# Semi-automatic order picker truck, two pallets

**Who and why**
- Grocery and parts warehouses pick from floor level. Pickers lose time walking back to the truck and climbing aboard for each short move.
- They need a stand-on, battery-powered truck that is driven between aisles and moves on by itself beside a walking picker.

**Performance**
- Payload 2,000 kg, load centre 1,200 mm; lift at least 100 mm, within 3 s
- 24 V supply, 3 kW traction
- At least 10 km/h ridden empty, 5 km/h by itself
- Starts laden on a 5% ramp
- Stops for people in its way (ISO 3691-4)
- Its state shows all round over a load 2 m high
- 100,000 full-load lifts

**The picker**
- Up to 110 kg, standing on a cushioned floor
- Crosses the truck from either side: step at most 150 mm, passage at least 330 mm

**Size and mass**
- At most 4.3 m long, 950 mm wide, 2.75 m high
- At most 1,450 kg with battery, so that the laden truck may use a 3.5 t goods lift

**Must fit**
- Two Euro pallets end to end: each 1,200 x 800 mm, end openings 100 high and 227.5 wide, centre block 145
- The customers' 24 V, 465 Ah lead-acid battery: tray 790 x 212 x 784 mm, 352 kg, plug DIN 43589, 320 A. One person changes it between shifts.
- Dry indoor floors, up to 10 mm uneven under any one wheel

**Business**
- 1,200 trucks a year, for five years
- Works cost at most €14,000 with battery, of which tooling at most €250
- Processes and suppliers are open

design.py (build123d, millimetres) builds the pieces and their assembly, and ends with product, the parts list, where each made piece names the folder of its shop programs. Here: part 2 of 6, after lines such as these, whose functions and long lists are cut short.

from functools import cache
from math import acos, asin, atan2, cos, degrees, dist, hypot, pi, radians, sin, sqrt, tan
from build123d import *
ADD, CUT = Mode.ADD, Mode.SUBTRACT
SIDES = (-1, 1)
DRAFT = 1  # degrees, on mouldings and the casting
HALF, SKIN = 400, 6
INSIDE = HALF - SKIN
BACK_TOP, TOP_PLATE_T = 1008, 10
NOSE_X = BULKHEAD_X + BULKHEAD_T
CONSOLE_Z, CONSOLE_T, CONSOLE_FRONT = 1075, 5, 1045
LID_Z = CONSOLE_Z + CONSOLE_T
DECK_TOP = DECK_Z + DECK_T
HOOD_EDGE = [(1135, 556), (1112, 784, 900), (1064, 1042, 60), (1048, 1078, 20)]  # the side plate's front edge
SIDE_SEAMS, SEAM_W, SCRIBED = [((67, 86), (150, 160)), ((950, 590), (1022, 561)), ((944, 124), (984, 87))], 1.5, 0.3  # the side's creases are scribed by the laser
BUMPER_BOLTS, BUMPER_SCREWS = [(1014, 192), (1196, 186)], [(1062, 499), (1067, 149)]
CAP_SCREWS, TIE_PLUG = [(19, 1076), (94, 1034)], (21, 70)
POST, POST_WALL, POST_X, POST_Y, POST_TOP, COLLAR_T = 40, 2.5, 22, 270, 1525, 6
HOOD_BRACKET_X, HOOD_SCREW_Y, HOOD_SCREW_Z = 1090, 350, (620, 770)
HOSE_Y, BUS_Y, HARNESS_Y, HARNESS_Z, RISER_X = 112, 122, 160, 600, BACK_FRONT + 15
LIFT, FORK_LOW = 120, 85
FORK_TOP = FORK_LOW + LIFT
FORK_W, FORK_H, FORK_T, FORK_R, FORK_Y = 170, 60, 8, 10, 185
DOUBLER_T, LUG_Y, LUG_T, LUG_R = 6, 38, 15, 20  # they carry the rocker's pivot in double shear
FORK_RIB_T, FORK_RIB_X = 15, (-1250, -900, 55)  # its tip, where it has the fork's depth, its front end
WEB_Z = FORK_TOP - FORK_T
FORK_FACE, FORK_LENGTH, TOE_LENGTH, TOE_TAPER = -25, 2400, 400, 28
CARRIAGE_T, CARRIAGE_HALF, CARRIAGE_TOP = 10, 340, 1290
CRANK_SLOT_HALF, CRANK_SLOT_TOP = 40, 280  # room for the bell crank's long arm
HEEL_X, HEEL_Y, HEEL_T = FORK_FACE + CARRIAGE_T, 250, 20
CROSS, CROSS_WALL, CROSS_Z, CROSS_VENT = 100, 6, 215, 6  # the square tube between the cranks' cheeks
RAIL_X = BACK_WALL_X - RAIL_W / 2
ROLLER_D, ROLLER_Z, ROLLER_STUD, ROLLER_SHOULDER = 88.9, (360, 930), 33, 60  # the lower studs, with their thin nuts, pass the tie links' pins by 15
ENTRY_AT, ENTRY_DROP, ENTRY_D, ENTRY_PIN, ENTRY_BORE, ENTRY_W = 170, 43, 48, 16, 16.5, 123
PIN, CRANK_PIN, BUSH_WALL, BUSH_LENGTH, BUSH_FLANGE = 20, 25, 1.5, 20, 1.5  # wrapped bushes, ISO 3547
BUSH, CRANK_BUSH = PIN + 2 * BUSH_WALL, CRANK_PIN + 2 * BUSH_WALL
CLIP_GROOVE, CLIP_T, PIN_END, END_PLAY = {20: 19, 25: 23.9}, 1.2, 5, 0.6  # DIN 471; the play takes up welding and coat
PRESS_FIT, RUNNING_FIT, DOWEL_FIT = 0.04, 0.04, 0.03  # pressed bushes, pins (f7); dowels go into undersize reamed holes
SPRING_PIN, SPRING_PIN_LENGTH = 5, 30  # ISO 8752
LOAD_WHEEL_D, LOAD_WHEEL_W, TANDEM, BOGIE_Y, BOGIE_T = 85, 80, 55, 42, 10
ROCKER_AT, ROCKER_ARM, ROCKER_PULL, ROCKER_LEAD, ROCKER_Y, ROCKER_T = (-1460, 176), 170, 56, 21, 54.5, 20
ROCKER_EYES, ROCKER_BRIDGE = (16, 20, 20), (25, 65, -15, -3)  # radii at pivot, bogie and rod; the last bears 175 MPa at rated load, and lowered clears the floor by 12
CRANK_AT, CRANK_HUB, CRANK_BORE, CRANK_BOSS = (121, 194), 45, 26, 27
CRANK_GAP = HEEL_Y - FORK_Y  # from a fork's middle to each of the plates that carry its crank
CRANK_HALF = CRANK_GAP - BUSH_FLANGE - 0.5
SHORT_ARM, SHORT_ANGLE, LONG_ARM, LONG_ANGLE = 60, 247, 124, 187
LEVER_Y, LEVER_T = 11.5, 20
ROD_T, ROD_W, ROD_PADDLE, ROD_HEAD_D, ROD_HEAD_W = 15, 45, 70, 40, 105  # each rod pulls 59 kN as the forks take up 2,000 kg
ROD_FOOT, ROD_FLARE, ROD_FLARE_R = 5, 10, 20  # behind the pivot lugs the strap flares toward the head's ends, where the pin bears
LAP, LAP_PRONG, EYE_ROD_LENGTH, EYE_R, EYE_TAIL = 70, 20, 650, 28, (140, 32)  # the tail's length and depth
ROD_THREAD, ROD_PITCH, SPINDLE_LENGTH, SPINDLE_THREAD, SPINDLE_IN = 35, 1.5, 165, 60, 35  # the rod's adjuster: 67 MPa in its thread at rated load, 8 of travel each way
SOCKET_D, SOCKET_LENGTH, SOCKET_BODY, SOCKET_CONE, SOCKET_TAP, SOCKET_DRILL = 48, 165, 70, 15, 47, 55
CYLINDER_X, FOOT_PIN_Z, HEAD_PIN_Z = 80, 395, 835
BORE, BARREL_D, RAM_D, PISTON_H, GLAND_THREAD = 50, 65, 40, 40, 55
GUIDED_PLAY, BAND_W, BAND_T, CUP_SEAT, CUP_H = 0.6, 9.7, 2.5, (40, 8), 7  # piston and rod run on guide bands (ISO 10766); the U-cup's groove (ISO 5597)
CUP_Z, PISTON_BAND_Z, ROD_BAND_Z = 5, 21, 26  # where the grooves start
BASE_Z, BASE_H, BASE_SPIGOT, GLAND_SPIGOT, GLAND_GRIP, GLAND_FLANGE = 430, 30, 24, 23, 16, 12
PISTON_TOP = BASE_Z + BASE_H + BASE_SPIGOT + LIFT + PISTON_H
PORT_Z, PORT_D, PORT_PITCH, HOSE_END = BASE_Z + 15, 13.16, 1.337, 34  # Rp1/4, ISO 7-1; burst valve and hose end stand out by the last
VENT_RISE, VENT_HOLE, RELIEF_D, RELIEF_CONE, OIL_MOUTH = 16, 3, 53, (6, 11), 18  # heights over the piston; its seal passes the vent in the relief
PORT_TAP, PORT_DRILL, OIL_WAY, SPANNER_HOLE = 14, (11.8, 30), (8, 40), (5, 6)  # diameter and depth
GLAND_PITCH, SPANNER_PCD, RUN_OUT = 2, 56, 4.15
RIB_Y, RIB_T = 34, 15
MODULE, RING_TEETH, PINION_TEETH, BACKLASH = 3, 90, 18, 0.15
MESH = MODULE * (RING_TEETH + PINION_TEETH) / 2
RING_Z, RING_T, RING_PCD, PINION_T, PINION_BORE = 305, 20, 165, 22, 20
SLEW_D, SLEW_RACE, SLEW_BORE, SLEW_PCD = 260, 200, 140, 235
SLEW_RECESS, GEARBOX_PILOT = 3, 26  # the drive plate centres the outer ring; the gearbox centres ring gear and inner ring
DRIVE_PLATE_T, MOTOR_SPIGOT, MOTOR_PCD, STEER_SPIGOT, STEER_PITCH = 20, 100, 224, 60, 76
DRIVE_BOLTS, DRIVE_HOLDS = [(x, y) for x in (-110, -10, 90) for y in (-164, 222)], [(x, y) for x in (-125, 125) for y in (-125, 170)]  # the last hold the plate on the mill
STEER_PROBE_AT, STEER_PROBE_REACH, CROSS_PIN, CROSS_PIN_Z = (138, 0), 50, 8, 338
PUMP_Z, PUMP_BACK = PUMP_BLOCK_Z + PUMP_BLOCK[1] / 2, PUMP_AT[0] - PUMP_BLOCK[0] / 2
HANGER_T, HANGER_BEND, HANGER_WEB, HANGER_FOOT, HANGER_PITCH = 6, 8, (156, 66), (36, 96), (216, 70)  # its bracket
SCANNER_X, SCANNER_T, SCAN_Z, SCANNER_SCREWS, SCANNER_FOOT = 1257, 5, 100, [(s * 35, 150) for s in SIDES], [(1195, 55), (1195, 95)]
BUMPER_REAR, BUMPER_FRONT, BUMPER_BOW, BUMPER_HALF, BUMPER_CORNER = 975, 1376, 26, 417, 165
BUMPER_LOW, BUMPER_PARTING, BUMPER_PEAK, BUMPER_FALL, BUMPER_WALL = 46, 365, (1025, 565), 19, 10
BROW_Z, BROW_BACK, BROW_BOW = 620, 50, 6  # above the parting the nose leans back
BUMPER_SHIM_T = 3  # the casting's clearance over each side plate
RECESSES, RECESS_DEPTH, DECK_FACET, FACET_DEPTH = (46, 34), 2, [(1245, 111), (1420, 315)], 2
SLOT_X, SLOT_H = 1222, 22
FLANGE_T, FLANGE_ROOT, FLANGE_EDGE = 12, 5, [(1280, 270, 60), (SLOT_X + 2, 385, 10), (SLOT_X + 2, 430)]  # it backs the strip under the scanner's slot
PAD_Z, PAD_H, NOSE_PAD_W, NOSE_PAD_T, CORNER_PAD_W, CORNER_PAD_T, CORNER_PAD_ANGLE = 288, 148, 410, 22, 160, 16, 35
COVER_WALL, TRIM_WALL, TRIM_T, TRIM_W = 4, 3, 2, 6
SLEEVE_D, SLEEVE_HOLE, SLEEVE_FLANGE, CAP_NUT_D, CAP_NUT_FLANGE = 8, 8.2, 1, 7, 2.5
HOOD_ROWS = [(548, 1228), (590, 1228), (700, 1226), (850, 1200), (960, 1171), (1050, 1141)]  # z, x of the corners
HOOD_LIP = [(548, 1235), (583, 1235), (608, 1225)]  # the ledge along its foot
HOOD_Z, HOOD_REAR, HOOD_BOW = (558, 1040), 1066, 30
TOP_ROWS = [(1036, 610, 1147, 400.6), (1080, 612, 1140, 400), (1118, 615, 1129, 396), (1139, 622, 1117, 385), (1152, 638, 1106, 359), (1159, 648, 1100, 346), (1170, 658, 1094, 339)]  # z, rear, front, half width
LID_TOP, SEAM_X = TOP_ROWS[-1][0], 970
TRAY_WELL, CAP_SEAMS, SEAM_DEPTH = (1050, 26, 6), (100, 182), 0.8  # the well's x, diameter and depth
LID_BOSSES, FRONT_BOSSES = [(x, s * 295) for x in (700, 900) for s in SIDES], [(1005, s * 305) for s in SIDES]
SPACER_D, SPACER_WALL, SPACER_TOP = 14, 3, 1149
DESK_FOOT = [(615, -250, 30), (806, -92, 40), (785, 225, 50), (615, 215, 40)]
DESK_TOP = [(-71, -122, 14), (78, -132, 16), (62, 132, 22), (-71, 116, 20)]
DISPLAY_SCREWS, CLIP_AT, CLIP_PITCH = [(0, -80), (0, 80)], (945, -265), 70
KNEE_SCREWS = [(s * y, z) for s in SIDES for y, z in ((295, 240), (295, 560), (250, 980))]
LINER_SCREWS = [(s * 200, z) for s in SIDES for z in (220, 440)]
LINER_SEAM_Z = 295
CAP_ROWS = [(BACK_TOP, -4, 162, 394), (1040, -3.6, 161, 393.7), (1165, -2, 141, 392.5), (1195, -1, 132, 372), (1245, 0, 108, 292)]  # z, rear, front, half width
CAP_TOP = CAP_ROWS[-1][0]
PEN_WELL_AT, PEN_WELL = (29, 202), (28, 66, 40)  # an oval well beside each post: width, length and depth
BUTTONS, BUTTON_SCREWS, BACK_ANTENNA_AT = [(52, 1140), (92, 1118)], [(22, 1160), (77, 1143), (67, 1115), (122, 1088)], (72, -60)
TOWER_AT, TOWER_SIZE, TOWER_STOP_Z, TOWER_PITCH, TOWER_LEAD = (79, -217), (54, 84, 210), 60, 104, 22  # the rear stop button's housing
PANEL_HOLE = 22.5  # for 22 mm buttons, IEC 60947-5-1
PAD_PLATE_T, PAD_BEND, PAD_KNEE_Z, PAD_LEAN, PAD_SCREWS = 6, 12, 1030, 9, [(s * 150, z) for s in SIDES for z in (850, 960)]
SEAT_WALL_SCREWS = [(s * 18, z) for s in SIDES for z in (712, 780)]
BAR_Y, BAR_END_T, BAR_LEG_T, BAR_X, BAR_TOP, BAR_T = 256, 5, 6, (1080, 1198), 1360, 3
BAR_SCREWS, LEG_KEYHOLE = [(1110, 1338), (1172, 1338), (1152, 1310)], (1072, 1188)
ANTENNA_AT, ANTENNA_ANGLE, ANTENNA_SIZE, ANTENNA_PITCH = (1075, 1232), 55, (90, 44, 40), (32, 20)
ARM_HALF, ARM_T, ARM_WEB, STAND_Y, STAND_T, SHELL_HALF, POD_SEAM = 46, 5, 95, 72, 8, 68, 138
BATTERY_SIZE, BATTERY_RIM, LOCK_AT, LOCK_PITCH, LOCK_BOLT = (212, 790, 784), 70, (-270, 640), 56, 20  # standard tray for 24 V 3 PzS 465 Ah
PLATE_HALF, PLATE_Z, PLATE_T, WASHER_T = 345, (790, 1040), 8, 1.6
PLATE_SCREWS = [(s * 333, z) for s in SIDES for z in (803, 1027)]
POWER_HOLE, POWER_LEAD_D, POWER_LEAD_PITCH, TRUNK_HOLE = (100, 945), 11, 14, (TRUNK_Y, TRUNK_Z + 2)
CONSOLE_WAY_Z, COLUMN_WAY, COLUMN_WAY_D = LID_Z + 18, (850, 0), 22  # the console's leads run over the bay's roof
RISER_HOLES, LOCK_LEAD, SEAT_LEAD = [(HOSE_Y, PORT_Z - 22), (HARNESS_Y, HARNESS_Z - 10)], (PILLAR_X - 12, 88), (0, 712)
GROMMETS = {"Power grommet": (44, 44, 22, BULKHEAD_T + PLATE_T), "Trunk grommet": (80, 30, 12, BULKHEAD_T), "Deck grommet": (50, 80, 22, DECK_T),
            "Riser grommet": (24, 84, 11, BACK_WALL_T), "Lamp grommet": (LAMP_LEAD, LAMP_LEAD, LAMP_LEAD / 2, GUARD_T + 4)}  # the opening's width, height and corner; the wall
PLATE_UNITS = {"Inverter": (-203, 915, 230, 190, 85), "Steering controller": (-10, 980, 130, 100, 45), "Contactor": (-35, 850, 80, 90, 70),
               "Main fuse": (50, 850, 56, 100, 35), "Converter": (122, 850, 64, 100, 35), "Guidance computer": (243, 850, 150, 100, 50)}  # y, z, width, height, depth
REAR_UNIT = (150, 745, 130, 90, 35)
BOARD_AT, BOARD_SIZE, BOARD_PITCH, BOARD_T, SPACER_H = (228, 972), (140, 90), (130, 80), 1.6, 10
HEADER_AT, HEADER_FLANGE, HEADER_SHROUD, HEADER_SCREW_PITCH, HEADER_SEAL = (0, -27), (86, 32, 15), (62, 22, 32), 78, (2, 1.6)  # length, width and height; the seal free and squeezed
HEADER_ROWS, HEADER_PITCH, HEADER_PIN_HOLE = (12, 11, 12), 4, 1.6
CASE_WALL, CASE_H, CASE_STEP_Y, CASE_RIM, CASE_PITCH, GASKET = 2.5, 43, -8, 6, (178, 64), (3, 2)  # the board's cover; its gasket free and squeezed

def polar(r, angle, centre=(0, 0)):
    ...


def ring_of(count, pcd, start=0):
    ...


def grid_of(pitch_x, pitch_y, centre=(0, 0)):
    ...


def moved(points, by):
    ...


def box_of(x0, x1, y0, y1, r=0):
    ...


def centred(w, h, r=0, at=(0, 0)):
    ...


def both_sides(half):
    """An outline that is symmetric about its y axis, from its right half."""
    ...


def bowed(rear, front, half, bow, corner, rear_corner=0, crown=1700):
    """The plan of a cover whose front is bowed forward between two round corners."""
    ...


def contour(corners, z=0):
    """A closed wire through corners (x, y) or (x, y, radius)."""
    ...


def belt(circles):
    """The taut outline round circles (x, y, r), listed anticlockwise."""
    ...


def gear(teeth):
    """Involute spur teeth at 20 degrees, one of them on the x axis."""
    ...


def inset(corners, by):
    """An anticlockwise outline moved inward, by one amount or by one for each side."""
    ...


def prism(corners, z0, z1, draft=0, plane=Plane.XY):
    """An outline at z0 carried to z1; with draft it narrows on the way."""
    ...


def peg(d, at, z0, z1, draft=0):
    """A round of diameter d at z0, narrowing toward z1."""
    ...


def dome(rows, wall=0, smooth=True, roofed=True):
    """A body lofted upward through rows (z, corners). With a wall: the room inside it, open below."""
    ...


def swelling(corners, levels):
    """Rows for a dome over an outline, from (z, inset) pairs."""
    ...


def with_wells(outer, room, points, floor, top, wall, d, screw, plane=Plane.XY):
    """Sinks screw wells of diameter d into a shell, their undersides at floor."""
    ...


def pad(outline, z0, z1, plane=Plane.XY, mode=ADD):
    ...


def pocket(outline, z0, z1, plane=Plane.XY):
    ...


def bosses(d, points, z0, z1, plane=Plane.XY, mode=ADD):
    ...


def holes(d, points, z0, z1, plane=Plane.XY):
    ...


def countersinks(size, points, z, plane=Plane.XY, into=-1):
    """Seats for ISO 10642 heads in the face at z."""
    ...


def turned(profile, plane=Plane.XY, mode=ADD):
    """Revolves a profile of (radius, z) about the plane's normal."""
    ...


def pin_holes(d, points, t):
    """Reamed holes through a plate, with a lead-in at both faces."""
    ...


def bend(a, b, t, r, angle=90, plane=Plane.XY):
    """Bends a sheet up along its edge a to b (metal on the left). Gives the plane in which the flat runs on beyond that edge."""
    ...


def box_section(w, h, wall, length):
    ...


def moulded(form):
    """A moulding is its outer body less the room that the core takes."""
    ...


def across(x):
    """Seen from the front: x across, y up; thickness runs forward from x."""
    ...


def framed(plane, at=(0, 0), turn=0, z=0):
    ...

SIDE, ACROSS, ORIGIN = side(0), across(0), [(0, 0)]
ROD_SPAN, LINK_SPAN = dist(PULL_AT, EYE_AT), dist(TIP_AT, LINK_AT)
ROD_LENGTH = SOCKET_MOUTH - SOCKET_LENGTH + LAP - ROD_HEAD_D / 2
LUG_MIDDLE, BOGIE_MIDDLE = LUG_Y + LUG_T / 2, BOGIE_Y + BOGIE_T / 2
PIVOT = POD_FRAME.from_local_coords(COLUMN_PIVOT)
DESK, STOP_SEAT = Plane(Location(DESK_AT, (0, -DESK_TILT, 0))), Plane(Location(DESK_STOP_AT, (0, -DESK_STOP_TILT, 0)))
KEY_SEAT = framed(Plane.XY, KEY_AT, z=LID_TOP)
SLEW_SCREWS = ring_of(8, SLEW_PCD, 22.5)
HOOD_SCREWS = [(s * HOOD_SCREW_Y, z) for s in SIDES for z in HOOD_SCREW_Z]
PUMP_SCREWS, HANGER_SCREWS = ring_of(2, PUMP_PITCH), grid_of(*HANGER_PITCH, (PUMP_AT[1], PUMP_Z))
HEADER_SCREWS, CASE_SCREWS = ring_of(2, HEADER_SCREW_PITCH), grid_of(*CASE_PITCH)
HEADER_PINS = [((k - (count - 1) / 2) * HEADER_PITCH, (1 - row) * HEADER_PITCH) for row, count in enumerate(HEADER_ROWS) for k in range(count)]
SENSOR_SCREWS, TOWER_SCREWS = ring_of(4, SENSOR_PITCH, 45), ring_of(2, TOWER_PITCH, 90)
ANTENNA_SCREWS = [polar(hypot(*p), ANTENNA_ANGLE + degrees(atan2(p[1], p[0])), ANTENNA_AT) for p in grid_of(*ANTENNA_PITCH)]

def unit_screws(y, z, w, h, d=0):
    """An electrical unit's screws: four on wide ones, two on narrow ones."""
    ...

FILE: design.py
def make_bar_leg():
    with BuildPart() as part:
        pad([(988, LID_Z), (1040, LID_Z), (1058, 1150, 20), (1122, 1225, 8), (1096, 1290, 8), (1072, 1287, 8), (1020, 1198, 20), (1012, 1150, 20)], 0, BAR_LEG_T)
        holes(5.5, ANTENNA_SCREWS, 0, BAR_LEG_T)
        pocket(centred(7, 40, 0, (0, -20)), 0, BAR_LEG_T, framed(Plane.XY, LEG_KEYHOLE, 20))
        holes(12, [LEG_KEYHOLE], 0, BAR_LEG_T)
    return part.part


# ======== Fork frame

def make_fork():
    """A pressed channel lying on its back; x runs from the heel toward the tip."""
    length, web, leg = FORK_LENGTH - TOE_LENGTH, FORK_W / 2 - FORK_T - FORK_R, FORK_H - FORK_T - FORK_R
    pivot = FORK_FACE - ROCKER_AT[0]
    with BuildPart() as part:
        pad(box_of(0, length, -web, web), 0, FORK_T)
        pad(box_of(0, length, -web - leg, -web), 0, FORK_T, bend((0, -web), (length, -web), FORK_T, FORK_R))
        pad(box_of(0, length, web, web + leg), 0, FORK_T, bend((length, web), (0, web), FORK_T, FORK_R))
        pocket(box_of(pivot + 58, pivot + 282, -BOGIE_Y - BOGIE_T - 1, BOGIE_Y + BOGIE_T + 1, 10), 0, FORK_T)
        holes(PIN, [(pivot, FORK_TOP - ROCKER_AT[1])], -FORK_W, FORK_W, SIDE)
        holes(SPRING_PIN + 2, [(pivot, LUG_MIDDLE)], 0, FORK_T)  # for the pivot's spring pin
    return part.part


def make_fork_rib():
    """It stands under the fork's web, runs through the carriage plate, and laps the heel plate or the crank's cheek."""
    (tip, deep, front), low = FORK_RIB_X, FORK_TOP - FORK_H
    with BuildPart() as part:
        pad([(tip, WEB_Z - 12, 6), (deep, low, 200), (front, low, 6), (front, WEB_Z, 6), (tip, WEB_Z)], 0, FORK_RIB_T)
    return part.part


def make_pivot_lug():
    top = WEB_Z - ROCKER_AT[1]
    with BuildPart() as part:
        pad([(-LUG_R, top), (-LUG_R, -LUG_R, LUG_R), (22, -LUG_R, 30), (110, top - 8, 4), (110, top)], 0, LUG_T)
        pin_holes(PIN, ORIGIN, LUG_T)
        holes(SPRING_PIN, [(0, LUG_T / 2)], -2 * LUG_R, 2 * LUG_R, SIDE)
    return part.part


def make_fork_toe():
    web, leg, run = FORK_W / 2 - FORK_T - FORK_R, FORK_H - FORK_T - FORK_R, TOE_LENGTH - 40
    root, tip, slant = (2, web), (run, web - TOE_TAPER), degrees(atan2(TOE_TAPER, run - 2))
    edge = dist(root, tip)
    with BuildPart() as part:
        pad([(0, -web + 1), (root[0], -root[1]), (tip[0], -tip[1]), (TOE_LENGTH, -22, 20), (TOE_LENGTH, 22, 20), tip, root, (0, web - 1)], 0, FORK_T)
        for s in SIDES:
            along = framed(Plane.XY, (root[0], s * root[1]), -s * slant)
            wall = bend(*[(0, 0), (edge, 0)][::-s], FORK_T, FORK_R, plane=along)
            pad([(0, 0), (edge, 0), (edge, s * 22), (ENTRY_AT + 40, s * leg), (0, s * leg)], 0, FORK_T, wall)
        holes(ENTRY_PIN - DOWEL_FIT, [(ENTRY_AT, ENTRY_DROP)], -FORK_W, FORK_W, SIDE)
    return part.part


def make_carriage_plate():
    low, inner, outer = FORK_TOP - FORK_H, FORK_Y - CRANK_SLOT_HALF, FORK_Y + CRANK_SLOT_HALF
    with BuildPart() as part:
        pad(both_sides([(inner, low), (inner, CRANK_SLOT_TOP, 15), (outer, CRANK_SLOT_TOP, 15), (outer, low), (CARRIAGE_HALF, low, 15), (CARRIAGE_HALF, CARRIAGE_TOP, 40)]), 0, CARRIAGE_T)
        for s in SIDES:
            pocket(box_of(s * FORK_Y - CRANK_GAP, s * FORK_Y + CRANK_GAP, low, WEB_Z), 0, CARRIAGE_T)  # for the forks' ribs
        pocket(centred(150, 210, 30, (0, 385)), 0, CARRIAGE_T)  # reaches the cylinder's pin and hose
        for s in SIDES:
            pocket(centred(100, 160, 30, (s * FORK_Y, 410)), 0, CARRIAGE_T)  # reaches a tie link's pin
        pocket(centred(150, 110, 15, REAR_UNIT[:2]), 0, CARRIAGE_T)  # the backrest module comes out here
        holes(16, PAD_SCREWS + moved(SEAT_WALL_SCREWS, (0, LIFT)), 0, CARRIAGE_T)  # for the screwdriver
    return part.part


def make_heel_plate():
    low, top, front = FORK_TOP - FORK_H, ROLLER_Z[1] + 45, CRANK_AT[0] + CRANK_BOSS
    with BuildPart() as part:
        pad([(HEEL_X, low), (85, low, 40), (front, CRANK_AT[1] - CRANK_BOSS, 25), (front, top, 8), (HEEL_X, top)], 0, HEEL_T)
        pocket(box_of(20, 105, 430, 870, 35), 0, HEEL_T)
        pin_holes(CRANK_PIN, [CRANK_AT], HEEL_T)
        holes(20.5, [(RAIL_X, z) for z in ROLLER_Z], 0, HEEL_T)
    return part.part


def make_crank_cheek():
    """It backs the fork's inner flange, and carries the crank's pin together with the heel plate."""
    (x, z), low = CRANK_AT, FORK_TOP - FORK_H
    with BuildPart() as part:
        pad([(HEEL_X, low), (FORK_RIB_X[2] + 15, low, 15), (92, z - CRANK_BOSS, 20), (x + CRANK_BOSS, z - CRANK_BOSS, 20), (x + CRANK_BOSS, z + CRANK_BOSS, 25), (15, 340, 40), (15, 600, 10), (HEEL_X, 600)], 0, HEEL_T)
        pin_holes(CRANK_PIN, [CRANK_AT], HEEL_T)
    return part.part


def make_cross_member():
    """It ties the cheeks to each other and to the carriage plate, so that the forks neither splay under load nor give sideways."""
    half = FORK_Y - CRANK_GAP - HEEL_T
    with BuildPart() as part:
        box_section(CROSS, CROSS, CROSS_WALL, 2 * half)
        holes(CROSS_VENT, [(0, half)], 0, CROSS, SIDE)
    return part.part


def make_fork_doubler():
    """It makes up for the pivot's hole in the fork's flange."""
    low, top = FORK_TOP - FORK_H - ROCKER_AT[1], FORK_TOP - FORK_T - FORK_R + 5 - ROCKER_AT[1]
    with BuildPart() as part:
        pad([(-130, low, 4), (300, low, 4), (190, top, 30), (-60, top, 30)], 0, DOUBLER_T)
        pin_holes(PIN, ORIGIN, DOUBLER_T)
    return part.part


def make_lift_rib():
    with BuildPart() as part:
        pad([(HEEL_X, 620), (10, 620, 10), (CYLINDER_X + 28, HEAD_PIN_Z - 25, 25), (CYLINDER_X + 28, HEAD_PIN_Z + 35, 25), (10, 985, 10), (HEEL_X, 985)], 0, RIB_T)
        pin_holes(PIN, [(CYLINDER_X, HEAD_PIN_Z)], RIB_T)
    return part.part


# ======== Lift linkage

def make_crank_plate():
    """One side of a bell crank: the short arm pulls the rod, the long one bears on the tie link."""
    eye, tip, crook = polar(SHORT_ARM, SHORT_ANGLE), polar(LONG_ARM, LONG_ANGLE), polar(45, (SHORT_ANGLE + LONG_ANGLE) / 2)
    with BuildPart() as part:
        pad(belt([(0, 0, 31), (*eye, 22)]), 0, LEVER_T)
        pad(belt([(0, 0, 30), (*tip, 20)]), 0, LEVER_T)
        fillet(part.edges().filter_by(Axis.Z).sort_by_distance((*crook, LEVER_T / 2))[0], 6)
        holes(CRANK_HUB + 0.4, ORIGIN, 0, LEVER_T)
        pin_holes(BUSH, [eye], LEVER_T)
        pin_holes(PIN, [tip], LEVER_T)
    return part.part


def sleeve(outer, inner, length, edge=0.5):
    with BuildPart() as part:
        bosses(outer, ORIGIN, 0, length)
        holes(inner, ORIGIN, 0, length)
        if edge:
            chamfer(part.edges().filter_by(GeomType.CIRCLE), edge)
    return part.part


def make_crank_hub():
    seat, depth = CRANK_BUSH / 2, BUSH_LENGTH + 1
    end = [(CRANK_BORE / 2, CRANK_HALF - depth), (seat, CRANK_HALF - depth), (seat, CRANK_HALF - 0.5), (seat + 0.5, CRANK_HALF), (CRANK_HUB / 2, CRANK_HALF)]
    with BuildPart() as part:
        turned(end + [(r, -z) for r, z in reversed(end)])
    return part.part


def make_tie_link():
    with BuildPart() as part:
        pad(belt([(0, 0, 21), (LINK_SPAN, 0, 21)]), 0, BUSH_LENGTH)
        pin_holes(BUSH, [(0, 0), (LINK_SPAN, 0)], BUSH_LENGTH)
    return part.part


def lap_end(end, bar):
    """Half the outline of a strap's end, whose slot laps a bar this wide with four 4 mm seams (75 MPa)."""
    root, slot, wide = end - LAP, bar / 2 + 0.2, bar / 2 + LAP_PRONG
    return [(root - 140, ROD_W / 2, 300), (root - 20, wide, 60), (root + 10, wide, 60), (end, slot + 8, 3), (end, slot), (root, slot)]


def strap(half):
    with BuildPart() as part:
        pad([(x, -y, *r) for x, y, *r in half] + half[::-1], 0, ROD_T)
    return part.part


def make_pull_rod():
    """The rod's rear half, a flat strap. Its flared end takes a 6 mm fillet all round on the rod's head; the other laps the socket."""
    foot = [(x, ROD_PADDLE / 2 + ROD_FLARE) for x in (0, ROD_FOOT)] + [(ROD_FOOT + ROD_FLARE, ROD_PADDLE / 2, ROD_FLARE_R)]
    return strap([*foot, (40, ROD_PADDLE / 2, 100), (160, ROD_W / 2, 300), *lap_end(ROD_LENGTH, ROD_THREAD)])


def make_eye_rod():
    """The rod's front half, which laps the spindle and the eye. Unpinned, it is turned to level the fork."""
    return strap([(-x, *rest) for x, *rest in reversed(lap_end(0, ROD_THREAD))] + lap_end(EYE_ROD_LENGTH, LEVER_T))


def make_rod_eye():
    (length, depth), neck = EYE_TAIL, -2 * EYE_R
    with BuildPart() as part:
        pad(belt([(0, 0, EYE_R), (neck, 0, depth / 2 - 2)]), 0, LEVER_T)
        pad(box_of(-length, 0, -depth / 2, depth / 2), 0, LEVER_T)
        fillet([part.edges().filter_by(Axis.Z).sort_by_distance((neck, s * depth / 2, LEVER_T / 2))[0] for s in SIDES], 60)
        pin_holes(PIN, ORIGIN, LEVER_T)
    return part.part


def make_rod_spindle():
    """Threaded M35 x 1.5 at its lower end."""
    with BuildPart() as part:
        bosses(ROD_THREAD, ORIGIN, 0, SPINDLE_LENGTH)
        chamfer(part.edges().filter_by(GeomType.CIRCLE), ROD_PITCH)
    return part.part


def make_rod_head():
    with BuildPart() as part:
        bosses(ROD_HEAD_D, ORIGIN, 0, ROD_HEAD_W)
        pin_holes(PIN, ORIGIN, ROD_HEAD_W)
        holes(SPRING_PIN, [(0, ROD_HEAD_W / 2)], -ROD_HEAD_D, ROD_HEAD_D, SIDE)
    return part.part


def drilled_end(d, depth, z, into):
    """The profile of a blind hole, with its drill point, from the face at z."""
    return [(0, z), (d / 2, z), (d / 2, z + into * depth), (0, z + into * (depth + 0.3 * d))]


def make_rod_socket():
    """Tapped M35 x 1.5 for the spindle; its tail lies in the pull rod's slot."""
    tail, r, top = ROD_THREAD / 2, SOCKET_D / 2, SOCKET_LENGTH
    with BuildPart() as part:
        turned([(0, 0), (tail - 1, 0), (tail, 1), (tail, top - SOCKET_BODY - SOCKET_CONE), (r, top - SOCKET_BODY), (r, top - 1), (r - 1, top), (0, top)])
        holes(ROD_THREAD, ORIGIN, top - SOCKET_TAP, top)
        holes(ROD_THREAD - ROD_PITCH, ORIGIN, top - SOCKET_DRILL, top)
    return part.part


def make_rocker_plate():
    eyes = [(0, 0), (ROCKER_ARM, 0), polar(ROCKER_PULL, ROCKER_LEAD)]
    with BuildPart() as part:
        pad(belt([(*p, r) for p, r in zip(eyes, ROCKER_EYES)]), 0, ROCKER_T)
        pin_holes(BUSH, eyes, ROCKER_T)
    return part.part


def make_rocker_bridge():
    with BuildPart() as part:
        pad(box_of(*ROCKER_BRIDGE), 0, 2 * ROCKER_Y)
    return part.part


def make_bogie_plate():
    seats = [(k * TANDEM, 0) for k in (-1, 0, 1)]
    with BuildPart() as part:
        pad(belt([(*p, 20) for p in seats[::2]]), 0, BOGIE_T)
        pin_holes(PIN, seats, BOGIE_T)
        holes(SPRING_PIN, [(x, BOGIE_T / 2) for x, y in seats], -20, 20, SIDE)
    return part.part

def make_wheel_axle():
    """Seats for two 6204 bearings; its ends pass through the bogie's plates."""
    seat, r, journal, half = LOAD_WHEEL_W / 2 - 14, 20.01 / 2, (PIN - RUNNING_FIT) / 2, BOGIE_Y + BOGIE_T  # k5, f7
    end = [(12.5, seat), (r, seat), (r, LOAD_WHEEL_W / 2), (journal, LOAD_WHEEL_W / 2 + 1), (journal, half - 1), (journal - 1, half), (0, half)]
    with BuildPart() as part:
        turned(end + [(r, -z) for r, z in reversed(end)])
        holes(SPRING_PIN, [(0, s * BOGIE_MIDDLE) for s in SIDES], -PIN, PIN, SIDE)
    return part.part


def cross_pinned(half, places):
    """A pin that spring pins, at these places from its middle, keep from turning and from walking out."""
    with BuildPart() as part:
        bosses(PIN - RUNNING_FIT, ORIGIN, -half, half)
        chamfer(part.edges().filter_by(GeomType.CIRCLE), 1)
        holes(SPRING_PIN, [(0, z) for z in places], -PIN, PIN, SIDE)
    return part.part


def make_pivot_pin():
    return cross_pinned(FORK_W / 2 + DOUBLER_T, [-LUG_MIDDLE])


def make_rocker_pin():
    return cross_pinned(ROCKER_Y + ROCKER_T, [s * BOGIE_MIDDLE for s in SIDES])


def make_pull_pin():
    return cross_pinned(ROCKER_Y + ROCKER_T, [0])


def grooved_end(size, z):
    """The profile of a loose pin's end beyond z, with its circlip's groove."""
    r, floor = (size - RUNNING_FIT) / 2, CLIP_GROOVE[size] / 2
    return [(r, z + 0.1), (floor, z + 0.1), (floor, z + CLIP_T + 0.2), (r, z + CLIP_T + 0.2), (r, z + PIN_END - 1), (r - 1, z + PIN_END), (0, z + PIN_END)]


def headed_pin(grip):
    """Its head stands on z = 0."""
    head = PIN / 2 + 4
    with BuildPart() as part:
        turned([(0, 4), (head - 0.5, 4), (head, 3.5), (head, 0), ((PIN - RUNNING_FIT) / 2, 0), *((r, -z) for r, z in grooved_end(PIN, grip + END_PLAY))])
    return part.part


def make_lever_pin():
    return headed_pin(2 * (LEVER_Y + LEVER_T))


def make_head_pin():
    return headed_pin(2 * (RIB_Y + RIB_T))


def make_crank_pin():
    end = grooved_end(CRANK_PIN, CRANK_GAP + HEEL_T + END_PLAY / 2)
    with BuildPart() as part:
        turned(end + [(r, -z) for r, z in reversed(end)])
    return part.part


def make_ram_spacer():
    return sleeve(28, 20.5, RIB_Y - RAM_D / 2 - 0.2)


def make_entry_roller():
    return sleeve(ENTRY_D, ENTRY_BORE, ENTRY_W, 1)


# ======== Lift cylinder

def ring_groove(r, floor, z, width):
    """Profile corners, going up, of a groove that starts at z."""
    return [(r, z), (floor, z), (floor, z + width), (r, z + width)]


def make_cylinder_eye():
    with BuildPart() as part:
        pad([(-24, -24, 23), (24, -24, 23), (24, BASE_Z - FOOT_PIN_Z), (-24, BASE_Z - FOOT_PIN_Z)], 0, BUSH_LENGTH)
        pin_holes(BUSH, ORIGIN, BUSH_LENGTH)
    return part.part


def make_cylinder_base():
    """Its long spigot keeps the piston away from the barrel's weld."""
    top, r, port = BASE_H + BASE_SPIGOT, BARREL_D / 2, framed(SIDE, (0, PORT_Z - BASE_Z))
    with BuildPart() as part:
        turned([(0, 0), (r - 1, 0), (r, 1), (r, BASE_H), (BORE / 2 - 0.05, BASE_H), (BORE / 2 - 0.05, top - 1), (BORE / 2 - 1.05, top), (0, top)])
        turned(drilled_end(*OIL_WAY, top, -1), mode=CUT)
        turned([(0, top), (OIL_MOUTH / 2, top), (0, top - OIL_MOUTH / 2)], mode=CUT)  # lets the oil start the seated piston
        holes(PORT_D, ORIGIN, -r, PORT_TAP - r, port)
        turned(drilled_end(*PORT_DRILL, -r, 1), port, CUT)
    return part.part


def make_cylinder_barrel():
    """Honed tube, threaded M55 x 2 for the gland; the room above the piston breathes through an M5 filter."""
    piston = PISTON_TOP - BASE_Z - BASE_H
    top = piston + GLAND_SPIGOT + GLAND_GRIP
    with BuildPart() as part:
        turned([(BORE / 2, 0), (BARREL_D / 2 - 2, 0), (BARREL_D / 2, 2), (BARREL_D / 2, top), (GLAND_THREAD / 2, top), (GLAND_THREAD / 2, top - GLAND_GRIP - 1), (RELIEF_D / 2, top - GLAND_GRIP - 1),
                (RELIEF_D / 2, piston + RELIEF_CONE[1]), (BORE / 2, piston + RELIEF_CONE[0])])
        holes(5, [(0, piston + VENT_RISE)], -BARREL_D, 0, ACROSS)
    return part.part


def make_gland():
    r, spigot, thread, shoulder = (RAM_D + GUIDED_PLAY) / 2, BORE / 2 - 0.04, GLAND_THREAD / 2, GLAND_SPIGOT + GLAND_GRIP
    top, air = shoulder + GLAND_FLANGE, RAM_D / 2 + 1.5
    with BuildPart() as part:
        turned([(air, 0), (spigot - 0.5, 0), (spigot, 0.5), (spigot, GLAND_SPIGOT), (thread - 1.5, GLAND_SPIGOT), (thread, GLAND_SPIGOT + 1.5), *ring_groove(thread, 26, shoulder - RUN_OUT, RUN_OUT)[:3],
                (BARREL_D / 2, shoulder), (BARREL_D / 2, top - 1), (BARREL_D / 2 - 1, top), (24, top), (24, top - 5), (r, top - 5), *ring_groove(r, RAM_D / 2 + BAND_T, ROD_BAND_Z, BAND_W)[::-1],
                (r, VENT_RISE + 5), (air, VENT_RISE + 3)])
        holes(VENT_HOLE, [(0, VENT_RISE)], -BORE, 0, ACROSS)
        for at in ring_of(2, SPANNER_PCD):
            turned(drilled_end(*SPANNER_HOLE, top, -1), framed(Plane.XY, at), CUT)
    return part.part


def make_ram():
    """Piston and rod in one, standing on the piston's face. The pin's hole is countersunk, so that the wiper passes it unharmed."""
    r, pin = (BORE - GUIDED_PLAY) / 2, HEAD_PIN_Z - PISTON_TOP + PISTON_H
    with BuildPart() as part:
        turned([(0, 0), (r - 1, 0), (r, 1), *ring_groove(r, CUP_SEAT[0] / 2, CUP_Z, CUP_SEAT[1]), *ring_groove(r, BORE / 2 - BAND_T, PISTON_BAND_Z, BAND_W), (r, PISTON_H), (RAM_D / 2, PISTON_H),
                (RAM_D / 2, pin + 22), (RAM_D / 2 - 2, pin + 26), (0, pin + 26)])
        holes(PIN, [(0, pin)], -RAM_D, RAM_D, SIDE)
        for s in SIDES:
            turned([(0, s * RAM_D / 2), (13, s * RAM_D / 2), (0, s * (RAM_D / 2 - 13))], framed(SIDE, (0, pin)), CUT)
    return part.part


# ======== Drive unit, its sizes from the steering axis and the floor

def drive_plate_blank():
    with BuildPart() as part:
        pad(box_of(-155, 155, -181, 240, 45), 0, DRIVE_PLATE_T)
        holes(MOTOR_SPIGOT, ORIGIN, 0, DRIVE_PLATE_T)
        holes(STEER_SPIGOT, [(0, MESH)], 0, DRIVE_PLATE_T)
        holes(13.5, DRIVE_BOLTS, 0, DRIVE_PLATE_T)
        holes(9, SLEW_SCREWS + DRIVE_HOLDS, 0, DRIVE_PLATE_T)
        holes(10, ring_of(4, MOTOR_PCD, 45), 0, DRIVE_PLATE_T)
        holes(8, grid_of(STEER_PITCH, STEER_PITCH, (0, MESH)), 0, DRIVE_PLATE_T)
        holes(12, [STEER_PROBE_AT], 0, DRIVE_PLATE_T)
    return part.part


def make_drive_plate():
    with BuildPart() as part:
        add(drive_plate_blank())
        holes(SLEW_D, ORIGIN, 0, SLEW_RECESS)
    return part.part


def make_ring_gear():
    with BuildPart() as part:
        pad(gear(RING_TEETH), 0, RING_T)
        pin_holes(SLEW_BORE, ORIGIN, RING_T)
        holes(9, ring_of(8, RING_PCD), 0, RING_T)
    return part.part


def make_pinion():
    with BuildPart() as part:
        pad(gear(PINION_TEETH), 0, PINION_T)
        bosses(38, ORIGIN, 0, PINION_T + 20)
        holes(PINION_BORE, ORIGIN, 0, PINION_T + 20)
        holes(CROSS_PIN - DOWEL_FIT, [(0, CROSS_PIN_Z - RING_Z - 1)], -20, 20, SIDE)
    return part.part


def make_scanner_bracket():
    t, r = SCANNER_T, 8
    edge, drop = SCANNER_X - t - r, DECK_TOP - r - 128
    with BuildPart() as part:
        pad([(1175, 35, 8), (edge, 35), (edge, 115), (1175, 115, 8)], 0, t)
        leg = bend((edge, 35), (edge, 115), t, r, -90)
        pad([(edge, 35), (edge + 60, 35, 20), (edge + drop - 60, -55, 20), (edge + drop, -55, 8), (edge + drop, 55, 8), (edge + 90, 115, 20), (edge, 115)], 0, t, leg)
        holes(9, SCANNER_FOOT, 0, t)
        holes(6.6, [(y, z - DECK_TOP) for y, z in SCANNER_SCREWS], SCANNER_X - t, SCANNER_X, ACROSS)
    return part.part


def make_pump_bracket():
    """A top hat lying on its crown. The valve block is screwed to the crown, and the feet to the bulkhead."""
    t, r, low, high = HANGER_T, HANGER_BEND, HANGER_WEB[1] / 2, HANGER_FOOT[1] / 2
    web = HANGER_WEB[0] / 2 - t - r
    knee = web + PUMP_BACK - NOSE_X - 2 * (t + r)
    toe = knee + HANGER_FOOT[0]
    with BuildPart() as part:
        pad(centred(2 * web, 2 * low), 0, t)
        for s in SIDES:
            leg = bend(*[(s * web, -low), (s * web, low)][::s], t, r)
            pad([(s * web, -low), (s * knee, -high), (s * knee, high), (s * web, low)], 0, t, leg)
            foot = bend(*[(s * knee, -high), (s * knee, high)][::s], t, r, -90, leg)
            pad([(s * knee, -high), (s * toe, -high, 6), (s * toe, high, 6), (s * knee, high)], 0, t, foot)
        holes(11, PUMP_SCREWS, 0, t)
        holes(9, grid_of(*HANGER_PITCH), t, PUMP_BACK - NOSE_X)
    return part.part


def make_controller_plate():
    with BuildPart() as part:
        pad(box_of(-PLATE_HALF, PLATE_HALF, *PLATE_Z, 10), 0, PLATE_T)
        holes(GROMMETS["Power grommet"][0], [POWER_HOLE], 0, PLATE_T)
        holes(6.6, PLATE_SCREWS, 0, PLATE_T)
        holes(5, [p for unit in PLATE_UNITS.values() for p in unit_screws(*unit)], 0, PLATE_T)
        holes(3, grid_of(*BOARD_PITCH, BOARD_AT), 0, PLATE_T)
        holes(6, moved(CASE_SCREWS, BOARD_AT), 0, PLATE_T)
    return part.part


def make_stop_board():
    with BuildPart() as part:
        pad(centred(*BOARD_SIZE), 0, BOARD_T)
        holes(3.2, grid_of(*BOARD_PITCH), 0, BOARD_T)
        holes(HEADER_PIN_HOLE, moved(HEADER_PINS, HEADER_AT), 0, BOARD_T)
    return part.part


CASE_PLAN = inset(centred(*BOARD_SIZE, 3), -2 * CASE_WALL)
GASKET_PLAN = [inset(CASE_PLAN, by) for by in (CASE_WALL + 0.3 - CASE_RIM, CASE_WALL - 0.3)]  # its outline and its window
CASE_SHELF = SPACER_H + BOARD_T + HEADER_FLANGE[2]


@cache
def board_cover_form():
    """It shuts the stop board in against the controller plate. Its rim stands on the plate, and so sets the gasket's squeeze; the header seals under its shelf."""
    step = lambda wall: prism(box_of(-200, 200, -200, CASE_STEP_Y + wall), CASE_H + 1, CASE_SHELF + CASE_WALL - wall, 2)
    ears = [prism(centred(CASE_PITCH[0] + 18, 18, 8.5, (0, s * CASE_PITCH[1] / 2)), 0, TRIM_WALL, DRAFT) for s in SIDES]
    outer = prism(CASE_PLAN, 0, CASE_H, DRAFT).cut(step(0)).fuse(prism(inset(CASE_PLAN, -CASE_RIM), 0, GASKET[1] + CASE_WALL, DRAFT), *ears)
    room = prism(inset(CASE_PLAN, CASE_WALL), -1, CASE_H - CASE_WALL, DRAFT).cut(step(CASE_WALL))
    low, high = CASE_SHELF - 1, CASE_SHELF + CASE_WALL + 1
    return outer, room.fuse(prism(inset(GASKET_PLAN[0], -0.3), -1, GASKET[1], DRAFT), prism(inset(centred(*HEADER_SHROUD[:2], 4, HEADER_AT), -0.5), low, high, DRAFT),
                            *(peg(3.6, p, low, high, DRAFT) for p in moved(HEADER_SCREWS, HEADER_AT)), *(peg(SLEEVE_HOLE, p, -1, TRIM_WALL + 1) for p in CASE_SCREWS))


def make_board_cover():
    return moulding(board_cover_form)


def make_board_gasket():
    with BuildPart() as part:
        pad(GASKET_PLAN[0], 0, GASKET[0])
        pocket(GASKET_PLAN[1], 0, GASKET[0])
    return part.part


# ======== Bumper

BUMPER_PLAN = bowed(BUMPER_REAR - 20, BUMPER_FRONT, BUMPER_HALF, BUMPER_BOW, BUMPER_CORNER, crown=1500)
BROW_PLAN = bowed(BUMPER_REAR - 20, BUMPER_FRONT - BROW_BACK, BUMPER_HALF, BROW_BOW, BUMPER_CORNER, crown=1500)
CORNER_CENTRE = inset(BUMPER_PLAN, BUMPER_CORNER)[3][:2]
NOSE_FRAME = framed(across(BUMPER_FRONT - 10), (0, PAD_Z))
CORNER_FRAMES = [Plane((CORNER_CENTRE[0], s * CORNER_CENTRE[1], PAD_Z), (*polar(1, 90 + s * CORNER_PAD_ANGLE), 0), (*polar(1, s * CORNER_PAD_ANGLE), 0)) for s in SIDES]
NOSE_PAD_SCREWS, CORNER_PAD_SCREWS = [(s * 130, 0) for s in SIDES], [(0, s * 42) for s in SIDES]
NOSE_SEAT, CORNER_SEAT = 39, BUMPER_CORNER + 7


def bumper_skirt(grow=0):
    """The bumper's wall, drafted both ways from the parting."""
    rows = ((BUMPER_LOW, BUMPER_PLAN), (BUMPER_PARTING, BUMPER_PLAN), (BROW_Z, BROW_PLAN))
    return dome([(z, inset(plan, abs(z - BUMPER_PARTING) * tan(radians(DRAFT)) - grow)) for z, plan in rows], smooth=False)


def bumper_half(z):
    return BUMPER_HALF - abs(z - BUMPER_PARTING) * tan(radians(DRAFT))


def hood_plan(front, rear=1000):
    return [(rear, -HALF - 0.6, 0), (front, 2.6 - HALF, 70), (front + HOOD_BOW, 0, 2000), (front, HALF - 2.6, 70), (rear, HALF + 0.6, 0)]


@cache
def bumper_form():
    deck = lambda x, below=0: (x, BUMPER_PEAK[1] - below - (x - BUMPER_PEAK[0]) * tan(radians(BUMPER_FALL)))
    shell = bumper_skirt() & prism([(800, 0), (1500, 0), deck(1500), deck(800)], -500, 500, plane=SIDE)
    shell = shell.fillet(8, [e for e in shell.edges() if e.center().Z > BUMPER_PARTING + 50 and e.center().X > BUMPER_REAR and e.bounding_box().min.Z > BUMPER_PARTING + 50])
    facet = prism([(x, -y) for x, y in DECK_FACET] + DECK_FACET[::-1], 500, 400, DRAFT) - prism([(800, 0), (1500, 0), deck(1500, FACET_DEPTH), deck(800, FACET_DEPTH)], -500, 500, plane=SIDE)
    shell -= facet
    shell &= prism([(BUMPER_REAR + 4, 88, 30), (BUMPER_REAR + 135, BUMPER_LOW - 4), (1500, 0), (1500, 600), (BUMPER_PEAK[0] + 12, 600), (BUMPER_REAR + 2, 417, 30), (BUMPER_REAR, BUMPER_PARTING)], -500, 500, plane=SIDE)
    apron = hood_plan(HOOD_LIP[0][1] + 1, HOOD_EDGE[0][0] + 1)
    apron = [(x, y * (HALF - 1) / HALF, r) for x, y, r in apron]
    outer = shell.fuse(prism(apron, 440, HOOD_Z[0] - 2, DRAFT))
    levels = ((0, 0, BUMPER_BOW), (BUMPER_PARTING, 0, BUMPER_BOW), (BROW_Z, BROW_BACK, BROW_BOW))
    hollow = dome([(z, bowed(900, BUMPER_FRONT - back - 16, HALF + BUMPER_SHIM_T, bow, BUMPER_CORNER - 14, crown=1500)) for z, back, bow in levels], smooth=False)
    hollow &= prism([(800, -10), (1500, -10), deck(1500, BUMPER_WALL), deck(HOOD_EDGE[0][0] + 0.5, BUMPER_WALL), (HOOD_EDGE[0][0] + 0.5, 630), (800, 630)], -500, 500, plane=SIDE)
    over_flange = hollow & prism(box_of(800, 1500, -500, 500), BUMPER_LOW + FLANGE_T, 700)
    over_flange = over_flange.fillet(FLANGE_ROOT, [e for e in over_flange.edges().group_by(Axis.Z)[0] if e.center().X > BUMPER_REAR])
    hollow -= prism([(1500, -FLANGE_EDGE[-1][1]), (1500, FLANGE_EDGE[-1][1]), *FLANGE_EDGE[::-1], *((x, -y, *r) for x, y, *r in FLANGE_EDGE)], -20, BUMPER_LOW + FLANGE_T + FLANGE_ROOT + 1) - over_flange
    mouth = prism(inset(apron, [10, 10, 10, 10, -30]), 400, 620)
    slot = prism(box_of(SLOT_X, 1500, SCAN_Z - SLOT_H / 2, SCAN_Z + SLOT_H / 2, 10), -500, 500, plane=SIDE)
    return outer, hollow.fuse(mouth, slot)


@cache
def bolt_recesses():
    return [SIDE * peg(d, p, s * (bumper_half(p[1]) - RECESS_DEPTH), s * (BUMPER_HALF + 1)) for s in SIDES for d, p in zip(RECESSES, BUMPER_BOLTS)]


def make_bumper():
    with BuildPart() as part:
        moulded(bumper_form())
        add(bolt_recesses(), mode=CUT)
        for s in SIDES:
            for size, clear, points, sunk in ((12, 13.5, BUMPER_BOLTS, RECESS_DEPTH), (8, 9, BUMPER_SCREWS, 0)):
                holes(clear, points, s * (HALF - 1), s * (BUMPER_HALF + 1), SIDE)
                for p in points:
                    countersinks(size + 1, [p], s * (bumper_half(p[1]) - sunk + 0.62), SIDE, -s)
        holes(8, NOSE_PAD_SCREWS, 0, NOSE_SEAT, NOSE_FRAME)
        for frame in CORNER_FRAMES:
            holes(8, CORNER_PAD_SCREWS, 130, CORNER_SEAT, frame)
    return part.part


def make_bumper_shim():
    """It fills the gap between casting and side plate, and is picked to suit from 1 to 5 thick."""
    with BuildPart() as part:
        pad(belt([(*p, 16) for p in (BUMPER_BOLTS[0], BUMPER_SCREWS[1], BUMPER_BOLTS[1], BUMPER_SCREWS[0])]), 0, BUMPER_SHIM_T)
        holes(14, BUMPER_BOLTS, 0, BUMPER_SHIM_T)
        holes(10, BUMPER_SCREWS, 0, BUMPER_SHIM_T)
    return part.part


def pad_form(frame, width, thickness, base, seat, screws):
    face, skirt = (frame.location.inverse() * bumper_skirt(grow) for grow in (thickness, 0))
    outer = prism(centred(width, PAD_H, 16), base, seat + 25, 3) & face
    outer = outer.cut(*(peg(18, p, seat + 30, seat, DRAFT) for p in screws))
    return outer, skirt.fuse(*(peg(9, p, base, seat + 1) for p in screws))


@cache
def nose_pad_form():
    return pad_form(NOSE_FRAME, NOSE_PAD_W, NOSE_PAD_T, 10, NOSE_SEAT, NOSE_PAD_SCREWS)


@cache
def corner_pad_form():
    return pad_form(CORNER_FRAMES[1], CORNER_PAD_W, CORNER_PAD_T, 130, CORNER_SEAT, CORNER_PAD_SCREWS)


def moulding(form):
    with BuildPart() as part:
        moulded(form())
    return part.part


def make_nose_pad():
    return moulding(nose_pad_form)


def make_corner_pad():
    return moulding(corner_pad_form)


# ======== Covers

@cache
def hood_form():
    rows, lip = [(z, hood_plan(front)) for z, front in HOOD_ROWS], [(z, inset(hood_plan(front), [1, 0, 0, 1, 0])) for z, front in HOOD_LIP]
    outer = dome(rows).fuse(dome(lip, smooth=False)) & prism(box_of(-500, 500, *HOOD_Z), HOOD_REAR, 1320, 0.6, ACROSS)
    edge = [(x + 2, z, *r) for x, z, *r in HOOD_EDGE[:2]]
    trim = prism([(990, 540), (edge[0][0] + 1.6, 540), edge[1], (HOOD_REAR + 8, 1000), (HOOD_REAR + 8, 1060), (990, 1060)], -500, 500, plane=SIDE)
    room = dome(rows, COVER_WALL, roofed=False).fuse(dome(lip, COVER_WALL, smooth=False), trim)
    return with_wells(outer, room, HOOD_SCREWS, HOOD_BRACKET_X + SKIN, 1300, TRIM_WALL, 18, SLEEVE_HOLE, ACROSS)


def make_hood():
    return moulding(hood_form)


@cache
def top_body(wall=0):
    """Lid and front cap are cut from this one body."""
    return dome([(z, bowed(rear, front, half, HOOD_BOW, 75, 90 - (rear - 610) / 2)) for z, rear, front, half in TOP_ROWS], wall)


def with_bosses(room, points):
    """Bosses for 6.3 tapping screws that come up through the console plate's spacers."""
    top = LID_TOP - COVER_WALL
    room = room.cut(*(peg(12.5, p, top + 1, SPACER_TOP, DRAFT) for p in points))
    return room.fuse(*(peg(5.1, p, SPACER_TOP - 1, top + 1, 0.6) for p in points))


def desk_body(wall=0):
    """The raised, tilted desk that carries the display; the stop button sits in a notch in its near slope."""
    foot = inset(DESK_FOOT, wall)
    body = Solid.make_loft([contour(foot, 1100), contour(inset(foot, 1.5), LID_TOP - 8 - 0.7 * wall), DESK.offset(-wall) * contour(inset(DESK_TOP, 0.8 * wall))], True)
    return body.cut(prism(box_of(-90, 110, -200, 26 + wall, 6), 80, -wall, 2, STOP_SEAT))


@cache
def lid_form():
    outer = top_body().fuse(desk_body()) & prism(box_of(500, SEAM_X, -500, 500), LID_Z, 1300, DRAFT)
    room = top_body(COVER_WALL).fuse(desk_body(COVER_WALL))
    stands = [prism(centred(78, STAND_T + 6, 3, (PIVOT.X - 2, s * (STAND_Y + STAND_T / 2))), 1150, LID_TOP + 2, DRAFT) for s in SIDES]
    room = room.fuse(*stands, peg(COLUMN_WAY_D, COLUMN_WAY, 1150, LID_TOP + 2, DRAFT))
    return outer, with_bosses(room, LID_BOSSES)


def make_lid():
    with BuildPart() as part:
        moulded(lid_form())
        holes(4.5, DISPLAY_SCREWS, -COVER_WALL - 1, 1, DESK)
        for seat in (DESK, STOP_SEAT, KEY_SEAT):
            holes(PANEL_HOLE, ORIGIN, -COVER_WALL - 1, 1, seat)
        holes(4.5, [(CLIP_AT[0], CLIP_AT[1] + s * CLIP_PITCH / 2) for s in SIDES], LID_TOP - COVER_WALL - 1, LID_TOP + 1)
    return part.part


@cache
def front_cap_form():
    low, tray, floor = HOOD_Z[1] + 2, bowed(1022, 1090, 232, 20, 22, 22, 1500), 1125
    ribs = [prism(centred(22, 4, 1.5, (1102 - abs(y) / 13, y)), floor - 1, LID_TOP - 4, 0.5) for y in range(-180, 181, 45)]
    outer = (top_body() & prism(box_of(SEAM_X + 1, 1300, -500, 500), low, 1300, DRAFT)).cut(prism(tray, LID_TOP + 5, floor, 3).cut(*ribs))
    trim = prism([(900, 1020), (HOOD_REAR + 7, 1020), (HOOD_EDGE[3][0] + 2, LID_Z, 12), (900, LID_Z)], -500, 500, plane=SIDE)
    room = top_body(COVER_WALL).cut(prism(inset(tray, -COVER_WALL), LID_TOP + 5, floor - COVER_WALL, 3))
    x, d, depth = TRAY_WELL
    seams = [prism(box_of(SEAM_X, tray[0][0] + 2, s * y - SEAM_W / 2, s * y + SEAM_W / 2), LID_TOP - SEAM_DEPTH, LID_TOP + 1) for s in SIDES for y in CAP_SEAMS]
    outer = outer.cut(peg(d, (x, 0), floor + 1, floor - depth, 3), *seams)
    room = room.cut(peg(d + 2 * COVER_WALL, (x, 0), floor, floor - depth - COVER_WALL, 3))
    slots = [prism(centred(240, BAR_LEG_T + 8, 4, (SEAM_X, s * (BAR_Y + BAR_END_T + BAR_LEG_T / 2))), 1100, LID_TOP + 2, DRAFT) for s in SIDES]
    return outer, with_bosses(room.fuse(trim, *slots), FRONT_BOSSES)


def make_front_cap():
    return moulding(front_cap_form)


@cache
def knee_panel_form():
    rows = swelling(box_of(-348, 348, 137, CONSOLE_Z - 2, 62), [(0, 0), (14, 3), (24, 16), (30, 46)])
    outer, room = with_wells(dome(rows), dome(rows, COVER_WALL), KNEE_SCREWS, 0, 40, TRIM_WALL, 16, SLEEVE_HOLE)
    return outer, room.fuse(peg(40, (-LOCK_AT[0], LOCK_AT[1]), 10, 40, DRAFT), prism(centred(16, 60, 4, (-LOCK_LEAD[1], 137)), -1, 18, DRAFT))


def make_knee_panel():
    return moulding(knee_panel_form)

@cache
def liner_form():
    rows = swelling(box_of(-338, 338, 135, BACK_TOP - 3, 40), [(0, 0), (20, 2), (30, 9), (35, 24)])
    outer, room = with_wells(dome(rows), dome(rows, COVER_WALL), LINER_SCREWS, 0, 45, TRIM_WALL, 16, SLEEVE_HOLE)
    window = both_sides([(56, 648, 10), (56, 796, 10), (243, 796, 20), (243, 1030, 0)])
    ways = [prism(centred(30, 60, 4, (y, 135)), -1, 26, DRAFT) for y in (HOSE_Y, HARNESS_Y)]
    seam = prism(box_of(-400, 400, LINER_SEAM_Z, LINER_SEAM_Z + SEAM_W), -1, 40) - dome(rows, SEAM_DEPTH)
    return outer - seam, room.fuse(prism(window, -1, 40, DRAFT), *ways)


def make_liner():
    return moulding(liner_form)


def cap_half(z):
    """The half width of the backrest cap's flat side."""
    (z0, *_, y0), (z1, *_, y1) = CAP_ROWS[1:3]
    return y0 + (y1 - y0) * (z - z0) / (z1 - z0)


CAP_LEAN = degrees(atan2(cap_half(0) - cap_half(1), 1))
BUTTON_FRAMES, BUTTON_SCREW_FRAMES = ([Plane((x, s * cap_half(z), z), (1, 0, 0), (0, *polar(1, 90 - s * (90 - CAP_LEAN)))) for s in SIDES for x, z in points] for points in (BUTTONS, BUTTON_SCREWS))
TOWER_SEAT = Plane((0, TOWER_STOP_Z * tan(radians(DRAFT)) - TOWER_SIZE[1] / 2, TOWER_STOP_Z), (1, 0, 0), (0, *polar(1, 180 - DRAFT)))


@cache
def backrest_cap_form():
    rows = [(z, box_of(rear, front, -half, half, 12)) for z, rear, front, half in CAP_ROWS]
    (x, y), (w, length, deep) = PEN_WELL_AT, PEN_WELL
    cups = [cup for s in SIDES for cup in ((centred(84, 56, 16, (70, s * 326)), 1120), (centred(w, length, w / 2 - 1, (x, s * y)), CAP_TOP - deep))]
    outer = dome(rows, smooth=False).cut(*(prism(cup, CAP_TOP + 5, floor, 2) for cup, floor in cups))
    room = dome(rows, TRIM_WALL + 0.5, smooth=False).cut(*(prism(inset(cup, -TRIM_WALL), CAP_TOP + 5, floor - TRIM_WALL, 2) for cup, floor in cups))
    posts = [prism(box_of(-20, POST_X + POST / 2 + 6, s * POST_Y - 26, s * POST_Y + 26, 4), BACK_TOP - 2, CAP_TOP + 2, DRAFT) for s in SIDES]
    return outer, room.fuse(*posts)


def make_backrest_cap():
    with BuildPart() as part:
        moulded(backrest_cap_form())
        for frame in BUTTON_FRAMES:
            holes(PANEL_HOLE, ORIGIN, -8, 1, frame)
        for frame in BUTTON_SCREW_FRAMES:
            holes(2.3, ORIGIN, -8, 1, frame)
        for s in SIDES:
            holes(CAP_NUT_D, CAP_SCREWS, s * (INSIDE - 10), s * HALF, SIDE)
        holes(PANEL_HOLE, moved([(0, TOWER_LEAD)], TOWER_AT), CAP_TOP - 5, CAP_TOP + 1)
        holes(5.5, grid_of(*ANTENNA_PITCH[::-1], BACK_ANTENNA_AT) + moved(TOWER_SCREWS, TOWER_AT), CAP_TOP - 5, CAP_TOP + 1)
        holes(8, [(BACK_ANTENNA_AT[0], BACK_ANTENNA_AT[1] + 75)], CAP_TOP - 5, CAP_TOP + 1)
    return part.part
